Hello,

We sell teaching and research equipment by catalogue to schools, universities and small labs. We need a small tracked robot base that customers build on: they add an arm, a camera or their own electronics, and write the software. We expect to sell about 200 a year.

It must carry 15 kg on a flat top of at least 260 x 180 mm. Our sensor plates fix with M3 screws on a 90 x 76 mm rectangle, and one has to fit in the middle of that top. With the full load it should do at least 0.2 m/s on the level, turn on the spot on concrete and on school carpet, and cross door sills up to 15 mm high. It works indoors, in the dry, on dusty floors.

Our storage boxes limit it to 360 mm long, 320 mm wide and 120 mm high. One teacher lifts it out, so no more than 7.5 kg without load. It should run two hours on a charge. Our other kits run on 11.1 V nominal, and it must take the same charger: 12.6 V, 2 A, with a 5.5 x 2.1 mm plug.

Students will make mistakes. One press on the outside must cut power to the drives while the computer stays on. A technician should be able to change a worn track with hand tools, without opening the body.

Works cost should stay below 800 euros, assembled, with battery. We don't want to pay for tooling that 200 a year can't carry.

We're a general workshop with machining, sheet-metal work, welding, 3D printing and a small electronics bench. Around us are the usual subcontractors for castings, mouldings, coating, gears and circuit boards, and we buy standard components from trade suppliers.

Please send us a proposal.

---

**The turn sets the motors, the sill sets the structure**

I budget 5.7 kg for the robot, but my running sum of the pieces is nearer 6.3 kg, so I size with that. With 15 kg on top it weighs 21.3 kg, or 209 N.

Driving straight is easy. Turning on the spot drags the tracks sideways. With the weight shared by three wheels a side, the outer ones 122 mm from the middle, and a friction of 0.7 on concrete, the resisting moment is 0.7 x 209 x 2/3 x 0.122 = 11.9 N m. Tracks 248 mm apart must each pull 48 N. On a pitch radius of 35.65 mm that is 1.7 N m, and I add 0.2 for the belt's own losses: 1.9 N m a side. On carpet, with friction near 1, it is 2.6.

A 26 mm coreless motor gives 32 mN m at its rated 2.3 A. Through a 90:1 planetary gearhead at 75% that makes just over 2.1 N m. At a limit of 3.6 A I rate it at 3.3 N m. A 60:1 gearhead would give 1.4 N m, or 2.2 at the current limit, and stall on carpet. The free speed of 7,500 rpm becomes 83 rpm, and at 224 mm of track a turn that is 0.31 m/s. Four motors would also do it, but two suffice by this sum, and the cost aim settles it.

The sill is the rough load. A rigid track bent over an edge tightens sharply: I estimate 900 N on an end wheel for a moment, still to be tested. Sprung wheels would soften this, but they add pivots, springs and height. I keep the wheels rigid, so the structure has to take it.

**A track that stays on**

Moulded tracks need a tool that 200 robots a year can't carry, and linked tracks have many joints for dust to wear. A double-sided HTD 8M timing belt is a stock product: its outer teeth grip the floor and its inner ones mesh with the wheels. With 89 teeth and 28-tooth end wheels the axles stand (89 - 28) x 8 / 2 = 244 mm apart. The road wheel between them has 24 teeth, which leaves 6.8 mm below the upper run, room to press it when setting the tension.

Skid turns push the belt sideways. Flanges outside the belt would take the knocks at door frames, so I have a 9 mm groove ground along the belt's inner teeth and run an 8 mm guide ring in it. The ring stands higher than the roots of the wheel's teeth, so no cutter could pass through a one-piece wheel. Each wheel is therefore two toothed halves, 11 mm wide, with a ring clamped between them by three M4 screws. A dowel lines up the two sets of teeth. The halves are turned from 6061 bar, then toothed straight through on the mill. The six wheels hold about 1.3 kg of aluminium; in steel they would add some 2.5 kg and break the mass limit.

The idlers and road wheels turn on sealed 608 bearings, on fixed stainless axles. Their outer halves close over the axle nuts and keep dust away from them.

**Keeping the belt's pull off the gearhead**

The belt's middle runs 32.5 mm outside the gearhead's face. For ordinary driving I allow a pull of 220 N there: two runs at 60 N preload plus 93 N at peak torque make 213. That is too much for the usual 30 mm gearhead, before any sill. So a bearing housing on the outside of the wall reaches into the wheel with a 30 mm nose, and two 6802 bearings in it carry a separate drive shaft. That shaft slides on the gearhead's keyed shaft and takes only torque from it. The bearings' centres are 17 mm apart and the belt pulls 3 mm beyond the outer one, which therefore sees 20/17 of the pull: 259 N in driving, about 1,060 N over a sill. That is near or over its static rating, depending on the maker, and the nose has no room for a larger one. Before release the nose and the wheel's bore must grow, or the wheels be sprung.

At 900 N, 26.5 mm out from the wall's inner face, each end wheel also twists the wall with 24 N m. A 1.5 mm sheet can't take that around one hole. The motor plate has a tail whose screws sit 62 mm behind the axle, and the idler's axle stands on a 97 mm slider clamped 72 mm ahead of it. Both spread the twist along the wall. The road axle has a 3 mm steel plate on each face of the wall.

**A hull built from its sides**

Two motors end to end set the width. Each unit is 85 mm long; with 6 mm plates, 1.5 mm walls and 13 mm between them, the hull is 198 mm wide. Right-angle drives would make it narrower, at the price of another gear stage.

A welded box would need a jig and dressing before paint, and all the fitting would be done down inside it. I split the hull along its middle instead. Each half is one laser-cut, folded and powder-coated sheet of 1.5 mm S235, and lies open on the bench while its drive, axles and wheels go on. A folded 4 mm steel strip at each end joins the halves to each other, to the 2 mm aluminium floor and to the deck. None of this needs tooling of its own.

The deck is 5052 aluminium, 200 x 295 x 3 mm. Take a 153 mm wide strip spanning 182 mm, with the payload doubled to 300 N at its middle: 300 x 182 / 4 over 153 x 3² / 6 gives about 60 MPa, which is low for this alloy. Four blind M3 bushes take the sensor plate, and four nylon ones, turned from rod, let customers' leads through. All are pressed in from below.

**Power, leads and opening it up**

The pack is 11.1 V, 10 Ah, held on the floor between foam pads. Two boards hang under the deck: a driver for the motors and a controller for the customer's program. Main switch, stop button, fuse, charge socket and data socket share the rear wall. The stop button breaks only the motor supply. It carries at most 2 x 3.6 = 7.2 A and is rated for 10.

No lead crosses a moving joint. The leads hang in loops, so the deck can be tipped up on its left edge with its plugs in view. Every kind of lead has its own plug on the boards. The two motors' plugs are alike, so the direction of each track is checked before the robot leaves.

Each side is assembled first: drive, axles, wheels, belt. Both sides then close onto the floor, the battery goes in, and the deck goes on last. To change a belt, the technician loosens two clamp screws through the belt's loop and takes out the tension screw in the rear wall, all with one 3 mm key. The idler then moves 12 mm forward, and the belt comes off over the guide rings.

**Against the brief**

- Size: met. It is 323 mm long, or 327 with the idlers fully back, 285 over the hub screws and 102 over the deck.
- Mass: met by my sum, about 6.3 kg, to be confirmed on the scales.
- Top: met, 295 x 200 mm, with the 90 x 76 pattern in the middle. Lipped grommets would stand 3 mm proud and cap screws 4.8, and a wide plate would then need spacers, so the deck screws are countersunk and all the bushes end flush. The boards hang 8 mm below, and through an open thread a student's long screw could short a live board and burn it. The 3 mm deck is too thin to close the plate's four threads itself, so they are in the blind bushes, 5 mm deep. The plate's screws must still be short: a longer one stops there before it clamps.
- Payload of 15 kg: met by calculation for the deck.
- Speed: met by calculation. With rolling drag at a tenth of the weight it does about 0.24 m/s even with the pack down to 9 V.
- Turning: not shown. On concrete 1.9 N m is only about a tenth under the rated torque, on a guessed friction. On carpet it needs 2.6 N m, within the peak only, so for short turns; to be tested. If the end wheels carry all the weight, it takes 2.8 and 3.9 N m, and stalls on carpet; the road wheels must then sit slightly lower.
- Sills: to be tested. The lowest screw heads clear the floor by 16.8 mm. The unsprung idlers and the outer 6802 are the weak spots. At 900 N the idler axle's 8 mm seat, 13 mm from the belt's middle, sees 900 x 13 / 50 = 234 MPa, about the yield of annealed 303, so it needs a stronger steel.
- Dusty floors: to be tested. The bearings are sealed, but the hull isn't.
- Two hours: to be tested. The pack allows 5 A on average, about what both motors draw at full rated load with the electronics. Charged 0.3 V short, it gives about a tenth less and would miss at that load, so the average draw in use must be worked out, and the pack enlarged if need be.
- Supply and charger: met. A blocking diode keeps the charge socket's pin dead, and leaves the pack about 0.3 V short of full.
- Stop: met, the electronics stay on.
- Track change: met for tools and access.
- Tooling: met, no piece needs a mould or die of its own.
- Cost: not costed, so the 800 euros stay open until the parts are priced, gearmotors first. Two motors, a stock belt and laser-cut, folded sheet serve it.

Two limits remain. There is no holding brake: stopped on a ramp the loaded robot creeps. Switched off with its motors' circuits open it would roll, 21 kg that could run into a child, so the driver has a relay whose two contacts fall closed at switch-off, one across each motor. On a 1 in 12 ramp 17 N then pull against the shorted motors, and with 1 ohm in each winding it creeps at about 7 mm/s, so it still has to be chocked there. Whether chocks will do is still to be asked of the buyer; if not, the motors need holding brakes. And the seam and the leads' bushes are open, so it is not watertight.

design.py (build123d, millimetres) builds the pieces and their assembly, and ends with product, the parts list, where each made piece names the folder of its shop programs. Its other words: bodies: what moves as one, the first standing still; joins: how the copies of a body hold; joints: a tree, each at 0 in the pose drawn; couples: gears, screws, belts and cables; rolls: how it runs on the floor; cables: drawn only; order: each copy with the way it comes from, and how far; show: about six seconds of the product at work; along: threaded on before the wire is fixed; carries: the load of its use; yearly: how many are made in a year; spec: the ratings, loads, sizes and flows of such a product; drives: what moves each axis; tools: tool points with their payload. Part 1 of 2:

FILE: design.py
"""Tracked robot chassis: a folded hull under a flat deck, and a toothed belt on three wheels along each side."""

import math

from build123d import *


SIDES = (1, -1)  # right, left; the driven end is -y
ENDS = (-1, 1)  # front, rear
ON = (Align.CENTER, Align.CENTER, Align.MIN)
UNDER = (Align.CENTER, Align.CENTER, Align.MAX)
LEAD = 0.4  # lead-in chamfer
PILOT_PLAY = 0.04
M3, M4, M6, M8 = 3, 4, 6, 8
M3_CLEAR, M4_CLEAR, M6_CLEAR, M8_CLEAR = 3.4, 4.5, 6.6, 8.5
M3_CORE, M4_CORE, M6_CORE = 2.5, 3.3, 5
M4_WASHER_T, M6_WASHER_T, M8_WASHER_T = 0.8, 1.6, 1.6
CLINCH_HOLE = 5.4  # M4 self-clinching nut

# Belts: HTD 8M, teeth on both faces
PITCH, BELT_TEETH, BELT_W = 8, 89, 35
CORD_DEPTH, TOOTH_H, TOOTH_R = 0.686, 3.38, 2.55
BELT_GROOVE_W, TOOTH_STUB = 9, 0.3  # the groove stops short of the facing over the cords
BELT_PHASE = -1  # y of one tooth of the lower run
TRACK_X = 124

# Wheels: two toothed halves and a guide ring
END_TEETH, ROAD_TEETH = 28, 24
BAND_W, GUIDE_W, GUIDE_CHAMFER = 11, 8, 0.6
GUIDE_PLAY = 0.2  # between a ring and the floor of the groove
GROOVE_R, TIP_R = 2.75, 0.8
DISH_DEPTH = 1.2
DISH_D = {END_TEETH: 54, ROAD_TEETH: 46}
SCREW_CIRCLE = {END_TEETH: 43, ROAD_TEETH: 35}
SPIGOT_D = {END_TEETH: 36, ROAD_TEETH: 28}
WHEEL_SCREWS, WHEEL_SCREW_L = 3, 20
COUNTERBORE_D, COUNTERBORE_DEPTH = 7.5, 5
DOWEL_D, DOWEL_L, DOWEL_ANGLE, DOWEL_REACH = 3, 20, 60, 4
DOWEL_PRESS, DOWEL_CLEAR, DOWEL_DEPTH = 2.98, 3.1, 5
DRIVE_TURN = {1: 196, -1: 180}  # where the first screw of each wheel stands, from rearward over the top
ROAD_TURN, IDLER_TURN = 268, 150


def pitch_r(teeth):
    return teeth * PITCH / math.tau


def tip_r(teeth):
    return pitch_r(teeth) - CORD_DEPTH


def guide_r(teeth):
    return tip_r(teeth) - TOOTH_STUB - GUIDE_PLAY


def groove_centre_r(teeth):
    return tip_r(teeth) - TOOTH_H + TOOTH_R


WHEELBASE = (BELT_TEETH - END_TEETH) * PITCH / 2
AXLE_Y = WHEELBASE / 2
AXLE_Z = pitch_r(END_TEETH) + CORD_DEPTH + TOOTH_H
ROAD_Z = pitch_r(ROAD_TEETH) + CORD_DEPTH + TOOTH_H
GUIDE_X = TRACK_X - GUIDE_W / 2
INNER_X, OUTER_X = GUIDE_X - BAND_W, GUIDE_X + GUIDE_W
DISH_X = OUTER_X + BAND_W - DISH_DEPTH

# Hull
HULL_W, HULL_L, HULL_H, HULL_Z = 198, 293, 80, 19
WALL, WALL_R = 1.5, 1.5
TOP_FLANGE, BOTTOM_FLANGE = 14, 18
SEAM_GAP, SEAM_NOTCH = 2.5, 28
RELIEF_W, RELIEF_DEPTH = 1.2, 1.8  # bend reliefs as wide as the laser cuts them
SEAM_SCREW_X, LOW_SCREW_Z, HIGH_SCREW_Z = 6.5, 41.5, 77.5
WALL_X, WALL_Y, HULL_TOP = HULL_W / 2, HULL_L / 2, HULL_Z + HULL_H
INSIDE_X, INSIDE_Y = WALL_X - WALL, WALL_Y - WALL
FOLD = WALL + WALL_R

# Floor
FLOOR_T, FLOOR_GAP, FLOOR_R, TONGUE_GAP = 2, 2, 2, 0.3
FLOOR_Z = HULL_Z + WALL
FLOOR_TOP = FLOOR_Z + FLOOR_T
FLOOR_SCREW_INSET, FLOOR_SCREW_SPAN = 12, 60
FLOOR_SCREWS = [(x, end * y) for end in ENDS for x, y in ((WALL_X - FLOOR_SCREW_INSET, FLOOR_SCREW_SPAN), (FLOOR_SCREW_SPAN, WALL_Y - FLOOR_SCREW_INSET))]

# Deck
DECK_W, DECK_L, DECK_T, DECK_R, DECK_EDGE = 200, 295, 3, 3, 0.3
DECK_TOP = HULL_TOP + DECK_T
DECK_SCREW_X, DECK_SCREW_Y, END_SCREW_Y = 91, 76.5, 138
DECK_SCREWS = [(side * DECK_SCREW_X, end * DECK_SCREW_Y) for side in SIDES for end in ENDS] + [(0, end * END_SCREW_Y) for end in ENDS]
DECK_SCREW_L, DECK_SCREW_HEAD, DECK_SCREW_SUNK = 10, 2.48, 0.2  # the heads end under the deck's face
CABLE_BUSH_X, CABLE_BUSH_Y = 63.5, 59
CABLE_BUSH_D, CABLE_BUSH_BORE, CABLE_BUSH_RIM_D, CABLE_BUSH_RIM_T = 16, 12, 20, 2
CABLE_BUSH_PRESS, PLATE_BUSH_PRESS = 15.92, 5.98  # the deck's holes for the bushes
CABLE_BUSHES = [(side * CABLE_BUSH_X, end * CABLE_BUSH_Y) for side in SIDES for end in ENDS]
DRIVER_AT, DRIVER_GRID = (-33, 0), (90, 76)
CONTROLLER_AT, CONTROLLER_GRID = (51, 10), (53, 54)


def corners(centre, grid):
    return [(centre[0] + a * grid[0] / 2, centre[1] + b * grid[1] / 2) for a in ENDS for b in ENDS]


BOARD_POSTS = corners(DRIVER_AT, DRIVER_GRID) + corners(CONTROLLER_AT, CONTROLLER_GRID)
PLATE_BUSHES = corners((0, 0), DRIVER_GRID)
PLATE_BUSH_D, PLATE_BUSH_RIM_D, PLATE_BUSH_DROP = 6, 8, 5  # they end above the pins of the boards
PLATE_TAP_DEPTH, PLATE_DRILL_DEPTH = 5, 6.2

# Brackets
PLATE_T, PLATE_R, PLATE_CORNER = 4, 3, 2
STRIP_W, BRACKET_W, BRACKET_DROP, TAB_L = 26, 16, 28, 18
STRIP_H = HULL_TOP - FLOOR_TOP
STRIP_TAB_W, STRIP_SHOULDER = 18, 8  # the upper tab stands in the middle of the seam's notch
BRACKET_TOP = HULL_TOP - WALL
BACKING_W, BACKING_H, BACKING_T, BACKING_R, BACKING_BELOW = 40, 34, 3, 8, 11

# Clamp plates, on the wall between the wheels, where a key reaches them through the belt's loop
CLAMP_PLATE, CLAMP_PLATE_SPAN, CLAMP_PLATE_RISE, CLAMP_PLATE_SCREW_L = 30, 14, 3, 12
CLAMP_PLATE_HEIGHTS = [CLAMP_PLATE_RISE + end * CLAMP_PLATE_SPAN / 2 for end in ENDS]  # of the screws, above the end axles

# Idler sliders
SLIDER_T, SLIDER_H, SLIDER_AHEAD, SLIDER_BEHIND, SLIDER_REACH = 12, 30, 80, 17, 72
TENSION_SCREW_RISE, TENSION_SCREW_L, TENSION_TAP_DEPTH, TENSION_DRILL_DEPTH = 11.5, 20, 17.5, 20
TAKE_UP, SLACKEN = 4, 12  # an idler's travel: rearward to tension the belt, forward to slide it off over the guide rings
AXLE_BOSS_D, SLIDE_PLAY = 16, 0.4
SLIDER_X = INSIDE_X - SLIDER_T / 2
SLOT_Y, SLOT_L = AXLE_Y + (TAKE_UP - SLACKEN) / 2, TAKE_UP + SLACKEN
SLIDER_SCREWS = [(-SLIDER_REACH, z) for z in CLAMP_PLATE_HEIGHTS]
WALL_SLOTS = [((SLOT_Y, AXLE_Z), AXLE_BOSS_D + SLIDE_PLAY), *(((SLOT_Y + y, AXLE_Z + z), M4_CLEAR) for y, z in SLIDER_SCREWS)]

# Stub axles, on 608 bearings
B608_BORE, B608_D, B608_W, B608_RACE, B608_SEAL = 8, 22, 7, 12.5, 19
B608_SEAT = 21.99  # M7
AXLE_SEAT = 7.98  # f7: a hub slides on by hand with both its bearings, and the jam nut clamps them
SEAL_RECESS, RACE_GAP, END_FLOAT = 0.3, 0.2, 0.1
BEARING_RECESS, NUT_ROOM_D, NUT_ROOM_DEPTH = 2, 18, 8
SPACER_D, SPACER_BORE, SPACER_L = 12, 8.1, 6
SPACER_COLLAR_D, SPACER_STEP = B608_SEAL - 0.4, 1
SHOULDER_FLOAT = 0.2  # a hub's shoulder is so much shorter than the spacer, so that the jam nut can't load the balls
IDLER_BEARINGS_X = (INNER_X + BEARING_RECESS, INNER_X + BEARING_RECESS + B608_W + SPACER_L)
HUB_END_X = IDLER_BEARINGS_X[1] + B608_W
AXLE_HEX, AXLE_HEX_END_X, AXLE_NECK_D, AXLE_SHOULDER_W = 22, 107, 20, 0.5
AXLE_STUB_THREAD, AXLE_TIP_L, AXLE_TIP_THREAD = 14.5, 4.5, 5.5
ROAD_AXLE = dict(base=WALL_X + BACKING_T, stub=21, boss=0)  # base: the x of the face that it is drawn against
IDLER_AXLE = dict(base=INSIDE_X, stub=25, boss=WALL + SLIDE_PLAY)

# Drives, on 6802 bearings
B6802_BORE, B6802_D, B6802_W, B6802_RACE, B6802_SEAL = 15, 24, 5, 17.9, 21.5
B6802_SEAT = 15.01  # k6
NOSE_D, NOSE_ROOM = 30, 32
NOSE_LIP_W, NOSE_LIP_BORE = 1.3, 21.5
LIP_FLOAT = 0.2  # between the lip and the outboard bearing; it takes up the scatter of the wall's thickness
FLANGE_D, FLANGE_FLAT, FLANGE_T, FLANGE_CORNER = 49, 16.5, 5, 6
FLANGE_SCREW_R, FLANGE_SCREW_STEP, FLANGE_LEAN = 20.5, 75, 45
REGISTER_D, REGISTER_DEPTH, REGISTER_HOLE = 30, 2.5, 30.5
MOTOR_PLATE_T, PLATE_RELIEF_DEPTH, GEAR_SCREW_GRIP, GEAR_SCREW_ROOM = 6, 0.8, 3, 6
MOTOR_PLATE_L, MOTOR_PLATE_H, MOTOR_PLATE_REACH = 88, 40, 62
TAIL_SCREWS = [(MOTOR_PLATE_REACH, z) for z in CLAMP_PLATE_HEIGHTS]
COLLAR_D, COLLAR_L, SHAFT_PROUD = 18, 12, 0.3
SHAFT_DRILL, SHAFT_BORE_DEPTH, SHAFT_DRILL_DEPTH, SHAFT_TAP_DEPTH = 7.8, 16.5, 17.5, 11
SQUARE, SQUARE_R, SQUARE_L, SQUARE_TURN, SQUARE_ROOM = 11, 2.5, 5, 45, 0.3
SQUARE_PLAY = 0.15  # the round pilot alone centres the hub
DRIVE_BOSS_L, DRIVE_SPIGOT_L, DRIVE_PILOT_L = 2.5, 5, 4.5
KEY_W, KEY_L, KEY_SUNK, KEY_FROM = 2, 14, 1.2, 10  # DIN 6885 A
KEYWAY_W, KEYWAY_DEPTH, KEYWAY_L, RUN_OUT_D = 2.02, 1, 14.5, 3
HOUSING_X = WALL_X
GEAR_FACE_X = INSIDE_X - MOTOR_PLATE_T
DRIVE_BEARINGS_X = (HOUSING_X + REGISTER_DEPTH, HOUSING_X + REGISTER_DEPTH + B6802_W + COLLAR_L)
HOUSING_L = DRIVE_BEARINGS_X[1] + B6802_W + LIP_FLOAT + NOSE_LIP_W - HOUSING_X
SHAFT_X = DRIVE_BEARINGS_X[0] - SHAFT_PROUD
SHAFT_L = OUTER_X - DRIVE_BOSS_L + DRIVE_PILOT_L + SQUARE_L - SHAFT_X

# Gearmotors
GEAR_D, GEAR_L, GEAR_PILOT_D, GEAR_PILOT_L, GEAR_CIRCLE, GEAR_THREAD_L = 30, 33, 14, 2, 22, 7
MOTOR_D, MOTOR_L, ENCODER_L, OUTLET_W, OUTLET_H = 26, 42, 10, 18, 16
OUTPUT_D, OUTPUT_L, OUTPUT_INSIDE = 8, 25, 10
ENCODER_X = GEAR_FACE_X - GEAR_L - MOTOR_L - ENCODER_L / 2

# Battery
PACK_L, PACK_W, PACK_H, PACK_R, PACK_Y = 112, 70, 38, 5, 25
PAD_L, PAD_W, PAD_T, PAD_SQUEEZED, PAD_X = 48, 58, 3, 2, 27
CLAMP_W, CLAMP_PLAY, CLAMP_FOOT, EAR_W, EAR_DROP = 50, 0.5, 18, 20, 16
CLAMP_H = PACK_H + 2 * PAD_SQUEEZED + WALL
CLAMP_Y, EAR_X = PACK_W / 2 + CLAMP_PLAY + WALL, PACK_L / 2 + CLAMP_PLAY + WALL
CLAMP_SCREW_GRID = (32, 2 * (CLAMP_Y + 10))
CLAMP_SCREWS = corners((0, PACK_Y), CLAMP_SCREW_GRID)
PACK_Z = FLOOR_TOP + PAD_SQUEEZED
PACK_SOCKET_X, PACK_SOCKET_L, PACK_PLUG_L, PACK_POLES = -42, 8, 8, 5
PACK_SOCKET_DEPTH, PACK_PLUG_NOSE, PACK_PIN_D, PACK_CONTACT_D = 6, 5.5, 2, 3  # XT30

# Rear wall
PANEL_Z = 72
SWITCH_X, STOP_X, DATA_X, CHARGE_X, FUSE_X = 68, 36, -27, -49, -71
SWITCH_CUTOUT, STOP_THREAD, PANEL_THREAD, PANEL_PLAY = (19.4, 13.1), 16, 12, 0.4
SWITCH_DEPTH, STOP_DEPTH, DATA_DEPTH, CHARGE_DEPTH, FUSE_DEPTH = 17, 30, 14, 13, 30
TAG_SPAN, CHARGE_TAG_SPAN, TAG_L, TAG_W, TAG_T = 7, 4, 6, 4.8, 0.8  # 4.8 mm blades, DIN 46244
TERMINAL_T, TERMINAL_W, TERMINAL_L, TERMINAL_GRIP = 4, 7.5, 16, 0.02
BLADES = {f"{name} {tag}": (x + math.copysign(TAG_SPAN / 2, x) * way, depth)
          for name, x, depth in (("switch", SWITCH_X, SWITCH_DEPTH), ("stop", STOP_X, STOP_DEPTH), ("fuse", FUSE_X, FUSE_DEPTH))
          for tag, way in (("in", 1), ("out", -1))}

# Boards, hung parts down under the deck
BOARD_T, BOARD_MARGIN, BOARD_R, BOARD_HOLE = 1.6, 4, 2, 3.2
POST_L, POST_HEX, POST_STUD, POST_THREAD_L = 8, 5, 3, 6
BOARD_Z = HULL_TOP - POST_L
DRIVER_SIZE, CONTROLLER_SIZE = ([span + 2 * BOARD_MARGIN for span in grid] for grid in (DRIVER_GRID, CONTROLLER_GRID))
# Side-entry headers; first: the end at which pole 1 lies
VH = dict(series="JST VH", amps=10, pitch=3.96, hole=1.7, leg=1.14, inset=13, back=1.5, ends=5.4, height=4.5, reach=20, first=1, pegs=[])
XH = dict(series="JST XH", amps=3, pitch=2.5, hole=0.95, leg=0.64, inset=9, back=2.3, ends=4.9, height=3.2, reach=11.5, first=1, pegs=[])
MICRO_FIT = dict(series="Molex Micro-Fit 3.0", amps=5, pitch=3, hole=1.02, leg=0.64, inset=8.9, back=1, ends=6.6, height=2.7, reach=16.5, first=-1,
                 pegs=[(side * 5.35, 4.32) for side in SIDES])
PEG_D, PEG_HOLE = 2.8, 3
RELAY_AT, RELAY_SIZE = (2, -14), (29, 12.7, 15.7)  # on the driver, behind the motors' sockets
RELAY_PINS = [(x, side * 3.75) for x in (-12.5, 2.5, 7.5, 12.5) for side in SIDES]
RELAY_PIN_D, RELAY_HOLE = 1, 1.3
# Each kind of lead has a series and a number of poles of its own, so that no two can be exchanged
CONNECTORS = {name: dict(series, name=name, poles=poles) for name, series, poles in (
    ("Supply", VH, 2), ("Switch", VH, 4), ("Motor", MICRO_FIT, 6), ("Charge", XH, 2), ("Data", XH, 3), ("Link", XH, 4))}
DRIVER_SOCKETS = {"supply": (CONNECTORS["Supply"], 23, 1), "switches": (CONNECTORS["Switch"], 8, 1), "charge": (CONNECTORS["Charge"], 34.5, 1),
                  "right motor": (CONNECTORS["Motor"], -15, -1), "left motor": (CONNECTORS["Motor"], 19, -1),
                  "link": (CONNECTORS["Link"], -34, -1)}  # kind, place along the edge, edge
CONTROLLER_SOCKETS = {"bus": (CONNECTORS["Link"], 10, -1), "data": (CONNECTORS["Data"], 10, 1)}


def polar(radius, angle):
    return radius * math.cos(math.radians(angle)), radius * math.sin(math.radians(angle))


def wheel_screws(teeth):
    return [polar(SCREW_CIRCLE[teeth] / 2, k * 360 / WHEEL_SCREWS) for k in range(WHEEL_SCREWS)]


def dowel_place(teeth):
    return polar(SCREW_CIRCLE[teeth] / 2, DOWEL_ANGLE)


FLANGE_SCREWS = [polar(FLANGE_SCREW_R, 90 + k * FLANGE_SCREW_STEP) for k in (-1, 0, 1)]
WALL_SCREWS = [polar(FLANGE_SCREW_R, FLANGE_LEAN + k * FLANGE_SCREW_STEP) for k in (-1, 0, 1)]
GEAR_SCREWS = [polar(GEAR_CIRCLE / 2, 90 * k) for k in range(4)]


def half_section(*steps):
    """A turned piece's half section on the XZ plane, through (radius, z) or (radius, z, chamfer)."""
    with BuildSketch(Plane.XZ) as section:
        Polygon(*chamfered(steps), align=None)
    return section.sketch


def chamfered(steps):
    """The corners of a closed half section, with each chamfer as two corners."""
    points = []
    for k, (r, z, *size) in enumerate(steps):
        if not size:
            points.append((r, z))
            continue
        for r2, z2, *_ in (steps[k - 1], steps[(k + 1) % len(steps)]):
            share = size[0] / math.hypot(r2 - r, z2 - z)
            points.append((r + (r2 - r) * share, z + (z2 - z) * share))
    return points


def drill_point(d):
    return d / 2 / math.tan(math.radians(59))


def folded_section(plane, points, thickness, radius):
    """The section of a folded strip, whose middle line runs through the points."""
    with BuildSketch(plane) as section:
        with BuildLine():
            FilletPolyline(*points, radius=radius + thickness / 2)
        trace(line_width=thickness)
    return section.sketch


def hexagon(across_flats, plane=Plane.XY):
    with BuildSketch(plane) as outline:
        RegularPolygon(across_flats / 2, 6, major_radius=False)
    return outline.sketch


# ---------------------------------------------------------------- hull and deck


def shell_blank():
    """The right half of the hull, with what both halves share. z = 0 is the underside."""
    corner_x, corner_y = WALL_X - FOLD, WALL_Y - FOLD
    with BuildPart() as shell:
        Box(HULL_W, HULL_L, HULL_H, align=ON)
        fillet(shell.edges(), FOLD)
        with BuildPart(Plane.XY.offset(WALL), mode=Mode.SUBTRACT) as room:
            Box(HULL_W - 2 * WALL, HULL_L - 2 * WALL, HULL_H - 2 * WALL, align=ON)
            fillet(room.edges(), WALL_R)
        split(bisect_by=Plane.YZ.offset(SEAM_GAP / 2))
        for z, flange in ((0, BOTTOM_FLANGE), (HULL_H - FOLD, TOP_FLANGE)):
            with BuildSketch(Plane.XY.offset(z)):  # opening, mitres and seam notches
                Polygon((corner_x - RELIEF_W, WALL_Y), (corner_x - RELIEF_W, corner_y), (corner_x - RELIEF_W - flange, corner_y - flange),
                        (corner_x - flange, corner_y - RELIEF_W - flange), (corner_x, corner_y - RELIEF_W), (WALL_X, corner_y - RELIEF_W),
                        (WALL_X, WALL_Y), align=None)
                mirror(about=Plane.XZ)
                Rectangle(HULL_W - 2 * flange, HULL_L - 2 * flange)
                Rectangle(SEAM_NOTCH + 2 * RELIEF_W, HULL_L)
            extrude(amount=FOLD, mode=Mode.SUBTRACT)
        reliefs = (FOLD, HULL_H - FOLD)
        with BuildSketch(*[Plane.XZ.offset(end * (WALL_Y - FOLD / 2)) for end in ENDS]):  # end walls
            with Locations(*[(x, z) for x in ((SEAM_NOTCH + RELIEF_W) / 2, corner_x - RELIEF_W / 2) for z in reliefs]):
                SlotOverall(2 * RELIEF_DEPTH, RELIEF_W, rotation=90)
            with Locations(*[(SEAM_SCREW_X, z - HULL_Z) for z in (LOW_SCREW_Z, HIGH_SCREW_Z)]):
                Circle(M4_CLEAR / 2)
        extrude(amount=FOLD / 2, both=True, mode=Mode.SUBTRACT)
        with BuildSketch(Plane.YZ.offset(corner_x)):  # side wall
            with Locations(*[(end * (corner_y - RELIEF_W / 2), z) for end in ENDS for z in reliefs]):
                SlotOverall(2 * RELIEF_DEPTH, RELIEF_W, rotation=90)
            with Locations(*[(end * DECK_SCREW_Y, HIGH_SCREW_Z - HULL_Z) for end in ENDS]):
                Circle(M4_CLEAR / 2)
            with Locations((-AXLE_Y, AXLE_Z - HULL_Z)):
                Circle(REGISTER_HOLE / 2)
                with Locations(*WALL_SCREWS, *TAIL_SCREWS):
                    Circle(M4_CLEAR / 2)
            with Locations((0, ROAD_Z - HULL_Z)):
                Circle(M8_CLEAR / 2)
            for (y, z), width in WALL_SLOTS:
                with Locations((y, z - HULL_Z)):
                    SlotCenterToCenter(SLOT_L, width)
        extrude(amount=FOLD, mode=Mode.SUBTRACT)
        with BuildSketch():
            with Locations(*FLOOR_SCREWS):
                Circle(M4_CLEAR / 2)
        extrude(amount=WALL, mode=Mode.SUBTRACT)
        with BuildSketch(Plane.XY.offset(HULL_H)):
            with Locations(*[(DECK_SCREW_X, end * DECK_SCREW_Y) for end in ENDS]):
                Circle(M4_CLEAR / 2)
        extrude(amount=-WALL, mode=Mode.SUBTRACT)
        with BuildSketch(Plane.XZ.offset(-WALL_Y)):  # tension screw
            with Locations((SLIDER_X, AXLE_Z + TENSION_SCREW_RISE - HULL_Z)):
                Circle(M4_CLEAR / 2)
        extrude(amount=WALL, mode=Mode.SUBTRACT)
    return shell.part


def make_right_shell():
    with BuildPart() as shell:
        add(shell_blank())
        with BuildSketch(Plane.XZ.offset(-WALL_Y)):  # main switch and stop button
            with Locations((SWITCH_X, PANEL_Z - HULL_Z)):
                Rectangle(*SWITCH_CUTOUT)
            with Locations((STOP_X, PANEL_Z - HULL_Z)):
                Circle((STOP_THREAD + PANEL_PLAY) / 2)
        extrude(amount=WALL, mode=Mode.SUBTRACT)
    return shell.part


LEFT_PANEL = ((DATA_X, PANEL_THREAD + PANEL_PLAY), (CHARGE_X, M8 + PANEL_PLAY), (FUSE_X, PANEL_THREAD + PANEL_PLAY))


def make_left_shell():
    with BuildPart() as shell:
        add(shell_blank())
        mirror(about=Plane.YZ, mode=Mode.REPLACE)
        with BuildSketch(Plane.XZ.offset(-WALL_Y)):  # data socket, charge socket and fuse
            for x, d in LEFT_PANEL:
                with Locations((x, PANEL_Z - HULL_Z)):
                    Circle(d / 2)
        extrude(amount=WALL, mode=Mode.SUBTRACT)
    return shell.part


def make_deck():
    with BuildPart() as deck:
        with BuildSketch():
            RectangleRounded(DECK_W, DECK_L, DECK_R)
        extrude(amount=DECK_T)
        chamfer(deck.faces().sort_by(Axis.Z)[-1].edges(), DECK_EDGE)
        for places, d in ((CABLE_BUSHES, CABLE_BUSH_PRESS), (PLATE_BUSHES, PLATE_BUSH_PRESS), (BOARD_POSTS, M3)):
            with Locations(*places):
                Hole(d / 2)
        with Locations(*[(x, y, DECK_T) for x, y in DECK_SCREWS]):
            CounterSinkHole(M4_CLEAR / 2, M4 / 2 + DECK_SCREW_HEAD + DECK_SCREW_SUNK, counter_sink_angle=90)
    return deck.part


def make_cable_bush():
    """Pressed into the deck from below, up to its rim; z = 0 lies under the deck."""
    bore, neck, rim = CABLE_BUSH_BORE / 2, CABLE_BUSH_D / 2, CABLE_BUSH_RIM_D / 2
    with BuildPart() as bush:
        revolve(half_section((bore, -CABLE_BUSH_RIM_T, 1), (rim, -CABLE_BUSH_RIM_T, LEAD), (rim, 0), (neck, 0), (neck, DECK_T, LEAD), (bore, DECK_T, 1)), Axis.Z)
    return bush.part


def make_plate_bush():
    """Closed below, so that no screw reaches a board; pressed in from below with retaining compound. z = 0 lies under the deck."""
    neck, rim, tapped, drilled = PLATE_BUSH_D / 2, PLATE_BUSH_RIM_D / 2, DECK_T - PLATE_TAP_DEPTH, DECK_T - PLATE_DRILL_DEPTH
    with BuildPart() as bush:
        revolve(half_section((0, -PLATE_BUSH_DROP), (rim, -PLATE_BUSH_DROP, LEAD), (rim, 0), (neck, 0), (neck, DECK_T, LEAD), (M3 / 2, DECK_T),
                             (M3 / 2, tapped), (M3_CORE / 2, tapped), (M3_CORE / 2, drilled), (0, drilled - drill_point(M3_CORE))), Axis.Z)
    return bush.part


FLOOR_NUTS = [(side * x, y) for side in SIDES for x, y in FLOOR_SCREWS]
STRIP_SCREWS = [(0, end * END_SCREW_Y) for end in ENDS]


def floor_outline():
    with BuildSketch() as outline:
        Rectangle(2 * (INSIDE_X - FLOOR_GAP), 2 * (INSIDE_Y - FLOOR_GAP))
        fillet(outline.vertices(), FLOOR_R)
        RectangleRounded(STRIP_W, 2 * (INSIDE_Y - TONGUE_GAP), FLOOR_R / 2)  # tongues behind the seams
    return outline.sketch


def make_floor():
    with BuildPart() as floor:
        extrude(floor_outline(), amount=FLOOR_T)
        for places, d in ((FLOOR_NUTS + CLAMP_SCREWS, CLINCH_HOLE), (STRIP_SCREWS, M4_CLEAR)):
            with Locations(*places):
                Hole(d / 2)
    return floor.part


STRIP_TAPS = [(side * SEAM_SCREW_X, z - FLOOR_TOP) for side in SIDES for z in (LOW_SCREW_Z, HIGH_SCREW_Z)]


def make_seam_strip():
    """Joins the shells, the floor and the deck. y = 0 lies on the wall, z = 0 on the floor."""
    half = PLATE_T / 2
    with BuildPart() as strip:
        line = (TAB_L, half), (half, half), (half, STRIP_H - half), (TAB_L, STRIP_H - half)
        extrude(folded_section(Plane.YZ, line, PLATE_T, PLATE_R), amount=STRIP_W / 2, both=True)
        with Locations(*[(side * (STRIP_W + STRIP_TAB_W) / 2, 0, STRIP_H - STRIP_SHOULDER) for side in SIDES]):
            Box(STRIP_W, TAB_L, STRIP_SHOULDER, align=(Align.CENTER, Align.MIN, Align.MIN), mode=Mode.SUBTRACT)
        fillet(strip.edges().filter_by(Axis.Z).group_by(Axis.Y)[-1], PLATE_CORNER)
        with Locations(Plane.XZ):
            with Locations(*STRIP_TAPS):
                Hole(M4 / 2)
        with Locations((0, INSIDE_Y - END_SCREW_Y)):
            Hole(M4 / 2)
    return strip.part


def make_deck_bracket():
    """y = 0 lies on the wall, z = 0 under its top flange."""
    half = PLATE_T / 2
    with BuildPart() as bracket:
        extrude(folded_section(Plane.YZ, ((TAB_L, -half), (half, -half), (half, -BRACKET_DROP)), PLATE_T, PLATE_R), amount=BRACKET_W / 2, both=True)
        fillet(bracket.edges().filter_by(Axis.Z).group_by(Axis.Y)[-1] + bracket.edges().filter_by(Axis.Y).group_by(Axis.Z)[0], PLATE_CORNER)
        with Locations(Plane.XZ):
            with Locations((0, HIGH_SCREW_Z - BRACKET_TOP)):
                Hole(M4 / 2)
        with Locations((0, INSIDE_X - DECK_SCREW_X)):
            Hole(M4 / 2, depth=PLATE_T + PLATE_R)
    return bracket.part


def make_backing_plate():
    """Spreads a road wheel's load into the wall, one on each face."""
    with BuildPart() as plate:
        with BuildSketch():
            with Locations((BACKING_H / 2 - BACKING_BELOW, 0)):
                RectangleRounded(BACKING_H, BACKING_W, BACKING_R)
        extrude(amount=BACKING_T)
        Hole(M8_CLEAR / 2)
    return plate.part


def make_idler_slider():
    """Holds an idler's axle square, and slides on the inside of the wall; x points rearward from the axle, y up.
    The tension screw draws it back, and two screws at its front end then clamp it to the wall."""
    with BuildPart() as slider:
        with BuildSketch():
            with Locations((SLIDER_BEHIND, CLAMP_PLATE_RISE)):
                Rectangle(SLIDER_AHEAD + SLIDER_BEHIND, SLIDER_H, align=(Align.MAX, Align.CENTER))
        extrude(amount=SLIDER_T / 2, both=True)
        Hole(M8_CLEAR / 2)
        with Locations(*SLIDER_SCREWS):
            Hole(M4 / 2)
        with Locations(Plane((SLIDER_BEHIND, TENSION_SCREW_RISE, 0), z_dir=(1, 0, 0))):
            Cylinder(M4 / 2, TENSION_TAP_DEPTH, align=UNDER, mode=Mode.SUBTRACT)
            Cylinder(M4_CORE / 2, TENSION_DRILL_DEPTH, align=UNDER, mode=Mode.SUBTRACT)
    return slider.part


def make_clamp_plate():
    """Clamps the wall against a slider's front end or a motor plate's tail."""
    with BuildPart() as plate:
        with BuildSketch():
            RectangleRounded(CLAMP_PLATE, CLAMP_PLATE, BACKING_R)
        extrude(amount=BACKING_T)
        with GridLocations(0, CLAMP_PLATE_SPAN, 1, 2):
            Hole(M4_CLEAR / 2)
    return plate.part


def make_battery_clamp():
    half = WALL / 2
    leg, foot, top = CLAMP_Y - half, CLAMP_Y + CLAMP_FOOT, CLAMP_H - half
    with BuildPart() as clamp:
        hat = (-foot, half), (-leg, half), (-leg, top), (leg, top), (leg, half), (foot, half)
        extrude(folded_section(Plane.YZ, hat, WALL, WALL_R), amount=CLAMP_W / 2, both=True)
        tips = clamp.edges().filter_by(Axis.Z).group_by(Axis.Y)
        fillet(tips[0] + tips[-1], PLATE_CORNER)
        ears = (half - EAR_X, CLAMP_H - EAR_DROP), (half - EAR_X, top), (EAR_X - half, top), (EAR_X - half, CLAMP_H - EAR_DROP)
        extrude(folded_section(Plane.XZ, ears, WALL, WALL_R), amount=EAR_W / 2, both=True)
        fillet(clamp.edges().filter_by(Axis.X).filter_by_position(Axis.Z, CLAMP_H - EAR_DROP - half, CLAMP_H - EAR_DROP + half), PLATE_CORNER)
        with GridLocations(*CLAMP_SCREW_GRID, 2, 2):
            Hole(M4_CLEAR / 2)
    return clamp.part


def make_battery_pad():
    with BuildPart() as pad:
        with BuildSketch():
            RectangleRounded(PAD_L, PAD_W, PLATE_CORNER)
        extrude(amount=PAD_T)
    return pad.part


# ---------------------------------------------------------------- wheels; z points outboard


def toothed_outline(teeth):
    """HTD 8M pulley teeth."""
    with BuildSketch() as outline:
        Circle(tip_r(teeth))
        with PolarLocations(groove_centre_r(teeth), teeth):
            Circle(GROOVE_R, mode=Mode.SUBTRACT)
        fillet([v for v in outline.vertices() if abs(math.hypot(v.X, v.Y) - tip_r(teeth)) < 1e-4], TIP_R)
    return outline.sketch


def spigot_r(teeth):
    return (SPIGOT_D[teeth] - PILOT_PLAY) / 2


def idler_hub_section(teeth):
    """The outboard bearing stops on the shoulder and locates the wheel; the inboard one is then pressed in on both its rings, up to the spacer.
    The spigot centres the guide ring and the cap."""
    rim, length, seat = tip_r(teeth), HUB_END_X - INNER_X, B608_SEAT / 2
    inboard, outboard = BEARING_RECESS + B608_W + SHOULDER_FLOAT, length - B608_W
    return [(seat, 0, LEAD), (rim, 0), (rim, BAND_W), (spigot_r(teeth), BAND_W), (spigot_r(teeth), length, LEAD), (seat, length, LEAD),
            (seat, outboard), (B608_SEAL / 2, outboard), (B608_SEAL / 2, inboard), (seat, inboard)]


def drive_rim_section():
    rim, length = tip_r(END_TEETH), BAND_W + DRIVE_SPIGOT_L
    return [(NOSE_ROOM / 2, 0, LEAD), (rim, 0), (rim, BAND_W), (spigot_r(END_TEETH), BAND_W), (spigot_r(END_TEETH), length, LEAD),
            (NOSE_ROOM / 2, length, LEAD)]


def dished_face(teeth):
    dish = DISH_D[teeth] / 2
    return [(tip_r(teeth), BAND_W), (dish, BAND_W), (dish - DISH_DEPTH, BAND_W - DISH_DEPTH)]


def idler_cap_section(teeth):
    """Closes over the jam nut, and holds the outer bearing in."""
    seat, depth = SPIGOT_D[teeth] / 2, HUB_END_X - OUTER_X + END_FLOAT
    return [(seat, 0, LEAD), (tip_r(teeth), 0), *dished_face(teeth), (0, BAND_W - DISH_DEPTH), (0, NUT_ROOM_DEPTH),
            (NUT_ROOM_D / 2, NUT_ROOM_DEPTH), (NUT_ROOM_D / 2, depth), (seat, depth)]


SQUARE_FROM = DRIVE_PILOT_L - DRIVE_BOSS_L


def drive_hub_section():
    boss = spigot_r(END_TEETH)
    return [(B6802_BORE / 2, -DRIVE_BOSS_L, LEAD), (boss, -DRIVE_BOSS_L, LEAD), (boss, 0), (tip_r(END_TEETH), 0), *dished_face(END_TEETH),
            (M6_CLEAR / 2, BAND_W - DISH_DEPTH), (M6_CLEAR / 2, SQUARE_FROM), (B6802_BORE / 2, SQUARE_FROM)]


def guide_ring_section(teeth):
    bore, rim = SPIGOT_D[teeth] / 2, guide_r(teeth)
    return [(bore, 0, LEAD), (rim, 0, GUIDE_CHAMFER), (rim, GUIDE_W, GUIDE_CHAMFER), (bore, GUIDE_W, LEAD)]


def toothed(section, teeth):
    with BuildPart() as half:
        revolve(half_section(*section), Axis.Z)
        with BuildSketch() as grooves:
            Circle(pitch_r(teeth))
            add(toothed_outline(teeth), mode=Mode.SUBTRACT)
        extrude(amount=BAND_W, mode=Mode.SUBTRACT)
    return half.part


def inner_half(section, teeth):
    with BuildPart() as half:
        add(toothed(section, teeth))
        with Locations(*wheel_screws(teeth)):
            Hole(M4 / 2)
        with Locations(dowel_place(teeth)):
            Hole(DOWEL_PRESS / 2)
    return half.part


def outer_half(section, teeth):
    with BuildPart() as half:
        add(toothed(section, teeth))
        with Locations(*[(x, y, BAND_W - DISH_DEPTH) for x, y in wheel_screws(teeth)]):
            CounterBoreHole(M4_CLEAR / 2, COUNTERBORE_D / 2, COUNTERBORE_DEPTH)
        with Locations(dowel_place(teeth)):
            Cylinder(DOWEL_CLEAR / 2, DOWEL_DEPTH, align=ON, mode=Mode.SUBTRACT)
    return half.part


def guide_ring(teeth):
    with BuildPart() as ring:
        revolve(half_section(*guide_ring_section(teeth)), Axis.Z)
        with Locations(*wheel_screws(teeth)):
            Hole(M4_CLEAR / 2)
        with Locations(dowel_place(teeth)):
            Hole(DOWEL_CLEAR / 2)
    return ring.part


def make_drive_hub():
    with BuildPart() as hub:
        add(outer_half(drive_hub_section(), END_TEETH))
        with BuildSketch(Plane.XY.offset(SQUARE_FROM)):  # takes the shaft's square
            RectangleRounded(SQUARE, SQUARE, SQUARE_R, rotation=SQUARE_TURN)
        extrude(amount=SQUARE_L + SQUARE_ROOM, mode=Mode.SUBTRACT)
    return hub.part


def make_drive_rim():
    return inner_half(drive_rim_section(), END_TEETH)


def make_idler_cap():
    return outer_half(idler_cap_section(END_TEETH), END_TEETH)


def make_idler_hub():
    return inner_half(idler_hub_section(END_TEETH), END_TEETH)


def make_road_wheel_cap():
    return outer_half(idler_cap_section(ROAD_TEETH), ROAD_TEETH)


def make_road_wheel_hub():
    return inner_half(idler_hub_section(ROAD_TEETH), ROAD_TEETH)


def make_end_guide_ring():
    return guide_ring(END_TEETH)


def make_road_guide_ring():
    return guide_ring(ROAD_TEETH)


# ---------------------------------------------------------------- axles and drives; z points outboard


def axle_section(base, stub, boss, body=AXLE_HEX / 2 - LEAD):
    """M8 at both ends. body: the radius at the hexagon."""
    hexagon_end, seat, tip = (x - base for x in (AXLE_HEX_END_X, IDLER_BEARINGS_X[0], HUB_END_X + AXLE_TIP_L))
    neck_end, thread_lead = seat - AXLE_SHOULDER_W, 2 * LEAD
    step = [(AXLE_BOSS_D / 2, 0, LEAD), (AXLE_BOSS_D / 2, boss)] if boss else []
    return [(0, -stub), (M8 / 2, -stub, thread_lead), (M8 / 2, 0), *step, (body, boss), (body, hexagon_end), (AXLE_NECK_D / 2, hexagon_end),
            (AXLE_NECK_D / 2, neck_end, LEAD), (SPACER_D / 2, neck_end), (SPACER_D / 2, seat), (AXLE_SEAT / 2, seat), (AXLE_SEAT / 2, tip, thread_lead), (0, tip)]


def hexagon_axle(base, stub, boss):
    with BuildPart() as axle:
        extrude(hexagon(AXLE_HEX, Plane.XY.offset(boss)), amount=AXLE_HEX_END_X - base - boss)
        revolve(half_section(*axle_section(base, stub, boss)), Axis.Z)
    return axle.part


def make_stub_axle():
    """A road wheel's; z = 0 lies on the outer backing plate."""
    return hexagon_axle(**ROAD_AXLE)


def make_idler_axle():
    """z = 0 lies on the slider, to which it is tightened once, before the wheel goes on. Its boss runs in the wall's slot, under the hexagon."""
    return hexagon_axle(**IDLER_AXLE)


def spacer_section():
    """Its collar centres it in the hub's shoulder, so that the axle finds its bore."""
    rim, collar, far = SPACER_D / 2, SPACER_COLLAR_D / 2, SPACER_L - SPACER_STEP
    return [(SPACER_BORE / 2, 0, LEAD), (rim, 0), (rim, SPACER_STEP), (collar, SPACER_STEP, LEAD), (collar, far, LEAD), (rim, far), (rim, SPACER_L),
            (SPACER_BORE / 2, SPACER_L, LEAD)]


def make_bearing_spacer():
    with BuildPart() as spacer:
        revolve(half_section(*spacer_section()), Axis.Z)
    return spacer.part


COLLAR_Z = SHAFT_PROUD + B6802_W
SEAT_END_Z = COLLAR_Z + COLLAR_L + B6802_W + LEAD


def drive_shaft_section(stock=0.0):
    """stock: what is left on the bearing seats for grinding."""
    seat, collar_end = B6802_SEAT / 2 + stock, COLLAR_Z + COLLAR_L
    pilot = (B6802_BORE - PILOT_PLAY) / 2
    return [(OUTPUT_D / 2, 0, LEAD), (seat, 0, LEAD), (seat, COLLAR_Z), (COLLAR_D / 2, COLLAR_Z), (COLLAR_D / 2, collar_end), (seat, collar_end),
            (seat, SEAT_END_Z), (pilot, SEAT_END_Z + LEAD), (pilot, SHAFT_L, 3 * LEAD), (M6 / 2, SHAFT_L), (M6 / 2, SHAFT_L - SHAFT_TAP_DEPTH),
            (M6_CORE / 2, SHAFT_L - SHAFT_TAP_DEPTH), (M6_CORE / 2, SHAFT_DRILL_DEPTH + drill_point(SHAFT_DRILL - M6_CORE)),
            (SHAFT_DRILL / 2, SHAFT_DRILL_DEPTH), (SHAFT_DRILL / 2, SHAFT_BORE_DEPTH), (OUTPUT_D / 2, SHAFT_BORE_DEPTH)]


def make_drive_shaft():
    """Slides, greased, on the gearhead's keyed shaft, and so passes it torque only: side thrust and end float stay with the 6802 bearings."""
    with BuildPart() as shaft:
        revolve(half_section(*drive_shaft_section()), Axis.Z)
        with BuildSketch(Plane.XY.offset(SHAFT_L)):
            Circle(COLLAR_D / 2)
            RectangleRounded(SQUARE - SQUARE_PLAY, SQUARE - SQUARE_PLAY, SQUARE_R, mode=Mode.SUBTRACT)
        extrude(amount=-SQUARE_L, mode=Mode.SUBTRACT)
        Box(OUTPUT_D / 2 + KEYWAY_DEPTH, KEYWAY_W, KEYWAY_L, align=(Align.MIN, Align.CENTER, Align.MIN), mode=Mode.SUBTRACT)
        with BuildSketch(Plane.YZ):  # the keyway's run-out
            with Locations((0, KEYWAY_L)):
                Circle(RUN_OUT_D / 2)
        extrude(amount=COLLAR_D, mode=Mode.SUBTRACT)
    return shaft.part


def flange_outline():
    """A rounded square on its corner, whose two lower sides cut flats on the flange's disc; these clear the floor and the front wall on either side of the robot."""
    with BuildSketch() as outline:
        with Locations((0, (FLANGE_D / 2 - FLANGE_FLAT) * math.sqrt(2))):
            RectangleRounded(FLANGE_D, FLANGE_D, FLANGE_CORNER, rotation=FLANGE_LEAN)
    return outline.sketch


def housing_section():
    lip = HOUSING_L - NOSE_LIP_W
    return [(REGISTER_D / 2, 0, LEAD), (FLANGE_D / 2, 0), (FLANGE_D / 2, FLANGE_T), (NOSE_D / 2, FLANGE_T), (NOSE_D / 2, HOUSING_L, LEAD),
            (NOSE_LIP_BORE / 2, HOUSING_L), (NOSE_LIP_BORE / 2, lip), (B6802_D / 2, lip), (B6802_D / 2, REGISTER_DEPTH, LEAD),
            (REGISTER_D / 2, REGISTER_DEPTH)]


def make_bearing_housing():
    """Lies on the outside of the wall, and draws off outward with its shaft; the gearmotor then swings out past its neighbour."""
    with BuildPart() as housing:
        revolve(half_section(*housing_section()), Axis.Z)
        with BuildSketch():
            Circle(FLANGE_D)
            add(flange_outline(), mode=Mode.SUBTRACT)
        extrude(amount=FLANGE_T, mode=Mode.SUBTRACT)
        with Locations(*FLANGE_SCREWS):
            Hole(M4_CLEAR / 2)
    return housing.part


PLATE_FACE_Z = MOTOR_PLATE_T + WALL + REGISTER_DEPTH - END_FLOAT
PLATE_SPIGOT_R = (REGISTER_D - PILOT_PLAY) / 2


def make_right_motor_plate():
    """x points rearward, y up. Its spigot reaches through the wall, centres the gearhead on the housing, and holds the bearings in it;
    the wall is masked from paint where plate and housing lie on it. Its tail spreads the belt's pull along the wall."""
    with BuildPart() as plate:
        with BuildSketch():
            with Locations((-FLANGE_FLAT, -FLANGE_FLAT)):
                RectangleRounded(MOTOR_PLATE_L, MOTOR_PLATE_H, FLANGE_CORNER, align=(Align.MIN, Align.MIN))
        extrude(amount=MOTOR_PLATE_T)
        Cylinder(PLATE_SPIGOT_R, PLATE_FACE_Z, align=ON)
        with Locations((0, 0, PLATE_FACE_Z)):
            CounterBoreHole(GEAR_PILOT_D / 2, NOSE_LIP_BORE / 2, PLATE_RELIEF_DEPTH)
        chamfer([plate.faces().sort_by(Axis.Z)[-1].outer_wire().edge(), plate.faces().sort_by(Axis.Z)[0].inner_wires()[0].edge()], LEAD)
        with Locations(*WALL_SCREWS, *TAIL_SCREWS):
            Hole(M4 / 2)
        with Locations(*[(x, y, PLATE_FACE_Z) for x, y in GEAR_SCREWS]):
            CounterBoreHole(M3_CLEAR / 2, GEAR_SCREW_ROOM / 2, PLATE_FACE_Z - GEAR_SCREW_GRIP)
    return plate.part


def make_left_motor_plate():
    with BuildPart() as plate:
        add(make_right_motor_plate())
        mirror(about=Plane.XZ, mode=Mode.REPLACE)
    return plate.part


# ---------------------------------------------------------------- boards


def socket_seat(size, socket):
    """Where a socket stands on its board: the middle of its legs, with +y toward its mouth."""
    kind, x, edge = socket
    return Location((x, edge * (size[1] / 2 - kind["inset"]), BOARD_T), 90 - 90 * edge)


def board(size, grid, sockets):
    with BuildPart() as bare:
        with BuildSketch():
            RectangleRounded(*size, BOARD_R)
        extrude(amount=BOARD_T)
        with GridLocations(*grid, 2, 2):
            Hole(BOARD_HOLE / 2)
        for socket in sockets.values():
            kind = socket[0]
            with Locations(socket_seat(size, socket)):
                with GridLocations(kind["pitch"], 0, kind["poles"], 1):
                    Hole(kind["hole"] / 2)
                for peg in kind["pegs"]:
                    with Locations(peg):
                        Hole(PEG_HOLE / 2)
    return bare.part


def make_driver_board():
    with BuildPart() as driver:
        add(board(DRIVER_SIZE, DRIVER_GRID, DRIVER_SOCKETS))
        with Locations(RELAY_AT):
            with Locations(*RELAY_PINS):
                Hole(RELAY_HOLE / 2)
    return driver.part


def make_controller_board():
    return board(CONTROLLER_SIZE, CONTROLLER_GRID, CONTROLLER_SOCKETS)


# ---------------------------------------------------------------- bought units


def belt_point(run, rise):
    """The point that lies so far along the belt from the middle of its lower run, and so far outside its cords."""
    radius, wrap = pitch_r(END_TEETH), END_TEETH * PITCH / 2
    half, run = divmod(run + AXLE_Y, WHEELBASE + wrap)
    x, y = polar(radius + rise, math.degrees(max(run - WHEELBASE, 0) / radius) - 90)
    way = -1 if half % 2 else 1
    return way * (x + min(run, WHEELBASE) - AXLE_Y), way * y


def make_track():
    """The inner teeth are ground down along the middle, where the guide rings run; the toothed bands alone carry the belt."""
    crown = CORD_DEPTH + TOOTH_H - TOOTH_R
    with BuildPart() as track:
        with BuildSketch():
            SlotCenterToCenter(WHEELBASE, 2 * (pitch_r(END_TEETH) + CORD_DEPTH))
            SlotCenterToCenter(WHEELBASE, 2 * tip_r(END_TEETH), mode=Mode.SUBTRACT)
            for rise in (crown, -crown):
                with Locations(*[belt_point(BELT_PHASE + k * PITCH, rise) for k in range(BELT_TEETH)]):
                    Circle(TOOTH_R)
        extrude(amount=BELT_W / 2, both=True)
        with BuildSketch():
            SlotCenterToCenter(WHEELBASE, 2 * (tip_r(END_TEETH) - TOOTH_STUB))
        extrude(amount=BELT_GROOVE_W / 2, both=True, mode=Mode.SUBTRACT)
    return track.part


def make_relay():
    """z = 0 lies on the board."""
    with BuildPart() as relay:
        Box(*RELAY_SIZE, align=ON)
        with Locations(*RELAY_PINS):
            Cylinder(RELAY_PIN_D / 2, BOARD_T + 1.5, align=UNDER)
    return relay.part


def make_gearhead():
    with BuildPart() as gearhead:
        revolve(half_section((0, -GEAR_L), (GEAR_D / 2, -GEAR_L, 1), (GEAR_D / 2, 0, LEAD), ((GEAR_PILOT_D - PILOT_PLAY) / 2, 0),
                             ((GEAR_PILOT_D - PILOT_PLAY) / 2, GEAR_PILOT_L, LEAD), (OUTPUT_D / 2 + 0.03, GEAR_PILOT_L),
                             (OUTPUT_D / 2 + 0.03, -OUTPUT_INSIDE - END_FLOAT), (0, -OUTPUT_INSIDE - END_FLOAT)), Axis.Z)
        with PolarLocations(GEAR_CIRCLE / 2, len(GEAR_SCREWS)):
            Cylinder(M3 / 2, GEAR_THREAD_L, align=UNDER, mode=Mode.SUBTRACT)
    return gearhead.part


def make_drive_key():
    """Lies along z, and stands out toward +x."""
    with BuildPart() as key:
        with BuildSketch(Plane.YZ.offset(OUTPUT_D / 2 - KEY_SUNK)):
            with Locations((0, KEY_FROM + KEY_L / 2)):
                SlotOverall(KEY_L, KEY_W, rotation=90)
        extrude(amount=KEY_W)
    return key.part


def make_gearhead_shaft():
    radius = (OUTPUT_D - PILOT_PLAY / 2) / 2
    with BuildPart() as shaft:
        revolve(half_section((0, -OUTPUT_INSIDE), (radius, -OUTPUT_INSIDE), (radius, OUTPUT_L, LEAD), (0, OUTPUT_L)), Axis.Z)
        add(make_drive_key(), mode=Mode.SUBTRACT)
    return shaft.part


def make_motor():
    with BuildPart() as motor:
        revolve(half_section((0, -MOTOR_L), (MOTOR_D / 2, -MOTOR_L, LEAD), (MOTOR_D / 2, 0), (0, 0)), Axis.Z)
    return motor.part


def make_encoder():
    """The motor's leads and its own leave by the block on its side."""
    with BuildPart() as encoder:
        with BuildSketch():
            Circle(MOTOR_D / 2)
            Rectangle(OUTLET_H, OUTLET_W, align=(Align.MIN, Align.CENTER))
        extrude(amount=-ENCODER_L)
        chamfer(encoder.faces().sort_by(Axis.Z)[0].edges(), 2 * LEAD)
    return encoder.part


def make_battery():
    """With an XT30 socket on its rear face."""
    with BuildPart() as pack:
        Box(PACK_L, PACK_W, PACK_H, align=ON)
        fillet(pack.edges().filter_by(Axis.Y), PACK_R)
        face = Plane((PACK_SOCKET_X, PACK_W / 2, PACK_H / 2), x_dir=(1, 0, 0), z_dir=(0, 1, 0))
        extrude(keyed_outline(face, 12, 7), amount=PACK_SOCKET_L)
        with BuildSketch(face.offset(PACK_SOCKET_L)):
            add(keyed_outline(Plane.XY, 10, 5))
            with GridLocations(PACK_POLES, 0, 2, 1):
                Circle(PACK_PIN_D / 2, mode=Mode.SUBTRACT)
        extrude(amount=-PACK_SOCKET_DEPTH, mode=Mode.SUBTRACT)
    return pack.part


def keyed_outline(plane, width, height):
    """XT30: minus lies on the chamfered side, toward +x, and plus on the square side."""
    with BuildSketch(plane) as outline:
        Rectangle(width, height)
        chamfer(outline.vertices().group_by(Axis.X)[-1], height / 4)
    return outline.sketch


def make_battery_plug():
    with BuildPart() as plug:
        extrude(keyed_outline(Plane.XY, 12, 7), amount=PACK_PLUG_L)
        extrude(keyed_outline(Plane.XY, 10.02, 5.02), amount=-PACK_PLUG_NOSE)
        with GridLocations(PACK_POLES, 0, 2, 1):
            Hole(PACK_CONTACT_D / 2)
    return plug.part


def make_battery_contact():
    with BuildPart() as contact:
        revolve(half_section((PACK_PIN_D / 2, -PACK_PLUG_NOSE), (PACK_CONTACT_D / 2, -PACK_PLUG_NOSE), (PACK_CONTACT_D / 2, PACK_PLUG_L), (0, PACK_PLUG_L),
                             (0, LEAD), (PACK_PIN_D / 2, LEAD)), Axis.Z)
    return contact.part


def header_size(kind):
    return (kind["poles"] - 1) * kind["pitch"] + kind["ends"], 2 * kind["height"]


def side_entry_header(kind):
    # A shroud that opens toward +y, with a window for the plug's barb; its contacts and key ribs are left out
    width, height = header_size(kind)
    with BuildPart() as header:
        with Locations((0, -kind["back"])):
            Box(width, kind["inset"] + kind["back"], height, align=(Align.CENTER, Align.MIN, Align.MIN))
        with Locations((0, kind["inset"], kind["height"])):
            Box(width - 1.6, 6, height - 1.8, align=(Align.CENTER, Align.MAX, Align.CENTER), mode=Mode.SUBTRACT)
        with Locations((0, kind["inset"] - 3, kind["height"])):
            Box(3.4, 2.2, height, align=ON, mode=Mode.SUBTRACT)
        with GridLocations(kind["pitch"], 0, kind["poles"], 1):
            Cylinder(kind["leg"] / 2, BOARD_T + 1.5, align=UNDER)
        for peg in kind["pegs"]:
            with Locations(peg):
                Cylinder(PEG_D / 2, BOARD_T + 1.5, align=UNDER)
    return header.part

def latching_plug(kind):
    """Drawn where it sits in its header."""
    width, height = header_size(kind)
    roof = kind["height"] + (height - 2) / 2
    with BuildPart() as plug:
        with Locations((0, kind["inset"] - 6, kind["height"])):
            Box(width - 1.8, kind["reach"] - kind["inset"] + 6, height - 2, align=(Align.CENTER, Align.MIN, Align.CENTER))
        with BuildSketch(Plane.YZ):
            with Locations((kind["inset"] - 2, roof)):
                Polygon((-2, 0), (0, 0), (0, 0.5), align=None)
        extrude(amount=1.5, both=True)
    return plug.part


def blades(depth):
    with BuildPart() as tags:
        with Locations(*[(side * TAG_SPAN / 2, 0, -depth) for side in SIDES]):
            Box(TAG_T, TAG_W, TAG_L, align=ON)
    return tags.part


def make_push_on_terminal():
    """A fully insulated receptacle, crimped to its wire; z = 0 lies at the blade's tip."""
    with BuildPart() as terminal:
        with BuildSketch(Plane.XY.offset(TAG_L)):
            RectangleRounded(TERMINAL_T, TERMINAL_W, 1)
        extrude(amount=-TERMINAL_L)
        Box(TAG_T - TERMINAL_GRIP, TAG_W, TAG_L, align=ON, mode=Mode.SUBTRACT)
    return terminal.part


def make_main_switch():
    width, height = (size - PANEL_PLAY for size in SWITCH_CUTOUT)
    with BuildPart() as switch:
        Box(width + 2, height + 2.3, 2, align=ON)
        Box(width, height, SWITCH_DEPTH - TAG_L, align=UNDER)
        with BuildSketch(Plane.XZ):  # rocker
            Polygon((-8.3, 2), (8.3, 2), (8.3, 5), (-8.3, 3), align=None)
        extrude(amount=5, both=True)
        with BuildSketch(Plane.XZ):  # catches
            Polygon((width / 2, -WALL - 4), (width / 2 + 0.6, -WALL - END_FLOAT), (width / 2, -WALL - END_FLOAT), align=None)
            mirror(about=Plane.YZ)
        extrude(amount=3, both=True)
        add(blades(SWITCH_DEPTH))
    return switch.part


def make_stop_button():
    body = STOP_DEPTH - TAG_L
    with BuildPart() as button:
        revolve(half_section((0, -body), (7.4, -body), (7.4, -10), (STOP_THREAD / 2, -10), (STOP_THREAD / 2, 0), (10, 0), (10, 3, 0.5), (6, 3), (6, 8),
                             (12, 8), (12, 15), (0, 15)), Axis.Z)
        fillet(button.edges().sort_by(Axis.Z)[-1], 4)
        add(blades(STOP_DEPTH))
    return button.part


def make_fuse_holder():
    body = FUSE_DEPTH - TAG_L
    with BuildPart() as holder:
        revolve(half_section((0, -body), (5.2, -body), (5.2, -9), (PANEL_THREAD / 2, -9), (PANEL_THREAD / 2, 0), (7.5, 0), (7.5, 2.5), (6, 2.5),
                             (6, 10, 1), (0, 10)), Axis.Z)
        add(blades(FUSE_DEPTH))
    return holder.part


def make_data_socket():
    with BuildPart() as socket:
        revolve(half_section((0, -DATA_DEPTH), (3.5, -DATA_DEPTH), (3.5, -8), (PANEL_THREAD / 2, -8), (PANEL_THREAD / 2, 0), (7.5, 0), (7.5, 1.5),
                             (6, 1.5), (6, 7, LEAD), (4.7, 7), (4.7, 0), (0, 0)), Axis.Z)
        with PolarLocations(2.5, CONNECTORS["Data"]["poles"]):
            Cylinder(0.5, 5, align=ON)
    return socket.part


def make_charge_socket():
    with BuildPart() as socket:
        revolve(half_section((0, -9), (3.25, -9), (3.25, -8), (M8 / 2, -8), (M8 / 2, 0), (5, 0), (5, 2, LEAD), (2.85, 2), (2.85, -7), (1, -7), (1, 0),
                             (0, 0)), Axis.Z)
        with Locations(*[(side * CHARGE_TAG_SPAN / 2, 0, -CHARGE_DEPTH) for side in SIDES]):
            Box(TAG_T, 2.5, CHARGE_DEPTH - 9, align=ON)
    return socket.part


def make_board_post():
    with BuildPart() as post:
        extrude(hexagon(POST_HEX), amount=-POST_L)
        Cylinder(M3 / 2, POST_STUD, align=ON)
        with Locations((0, 0, -POST_L)):
            Cylinder(M3 / 2, POST_THREAD_L, align=ON, mode=Mode.SUBTRACT)
    return post.part


# ---------------------------------------------------------------- standard parts


def inner_ring(bore, race, width):
    with BuildPart() as ring:
        Cylinder(race / 2, width, align=ON)
        Hole(bore / 2)
    return ring.part


def outer_ring(race, seal, outside, width):
    inside, low, high = (race + RACE_GAP) / 2, SEAL_RECESS, width - SEAL_RECESS
    with BuildPart() as ring:
        revolve(half_section((inside, low), (seal / 2, low), (seal / 2, 0), (outside / 2, 0), (outside / 2, width), (seal / 2, width), (seal / 2, high),
                             (inside, high)), Axis.Z)
    return ring.part


def shank(d, length):
    return [(0, -length), (d / 2, -length, d / 10), (d / 2, 0)]


def cap_screw(d, length, head, key):
    """ISO 4762."""
    with BuildPart() as screw:
        revolve(half_section(*shank(d, length), (head / 2, 0), (head / 2, d, d / 10), (0, d)), Axis.Z)
        extrude(hexagon(key, Plane.XY.offset(d)), amount=-0.55 * d, mode=Mode.SUBTRACT)
    return screw.part


def button_screw(d, length, head, height, key):
    """ISO 7380."""
    with BuildPart() as screw:
        with BuildSketch(Plane.XZ):
            with BuildLine():
                Polyline((0.6 * key, height), (0, height), *chamfered(shank(d, length)), (head / 2, 0), (head / 2, 0.15 * height))
                RadiusArc((head / 2, 0.15 * height), (0.6 * key, height), -0.55 * head)
            make_face()
        revolve(axis=Axis.Z)
        extrude(hexagon(key, Plane.XY.offset(height)), amount=-0.6 * height, mode=Mode.SUBTRACT)
    return screw.part


def countersunk_screw(d, length, head, height, key):
    """ISO 10642; z = 0 lies on its head."""
    with BuildPart() as screw:
        revolve(half_section((0, -length), (d / 2, -length, d / 10), (d / 2, -height), (head / 2, (head - d) / 2 - height), (head / 2, 0), (0, 0)), Axis.Z)
        extrude(hexagon(key), amount=-0.6 * height, mode=Mode.SUBTRACT)
    return screw.part


SEMS_WASHERS = M4_WASHER_T + 1
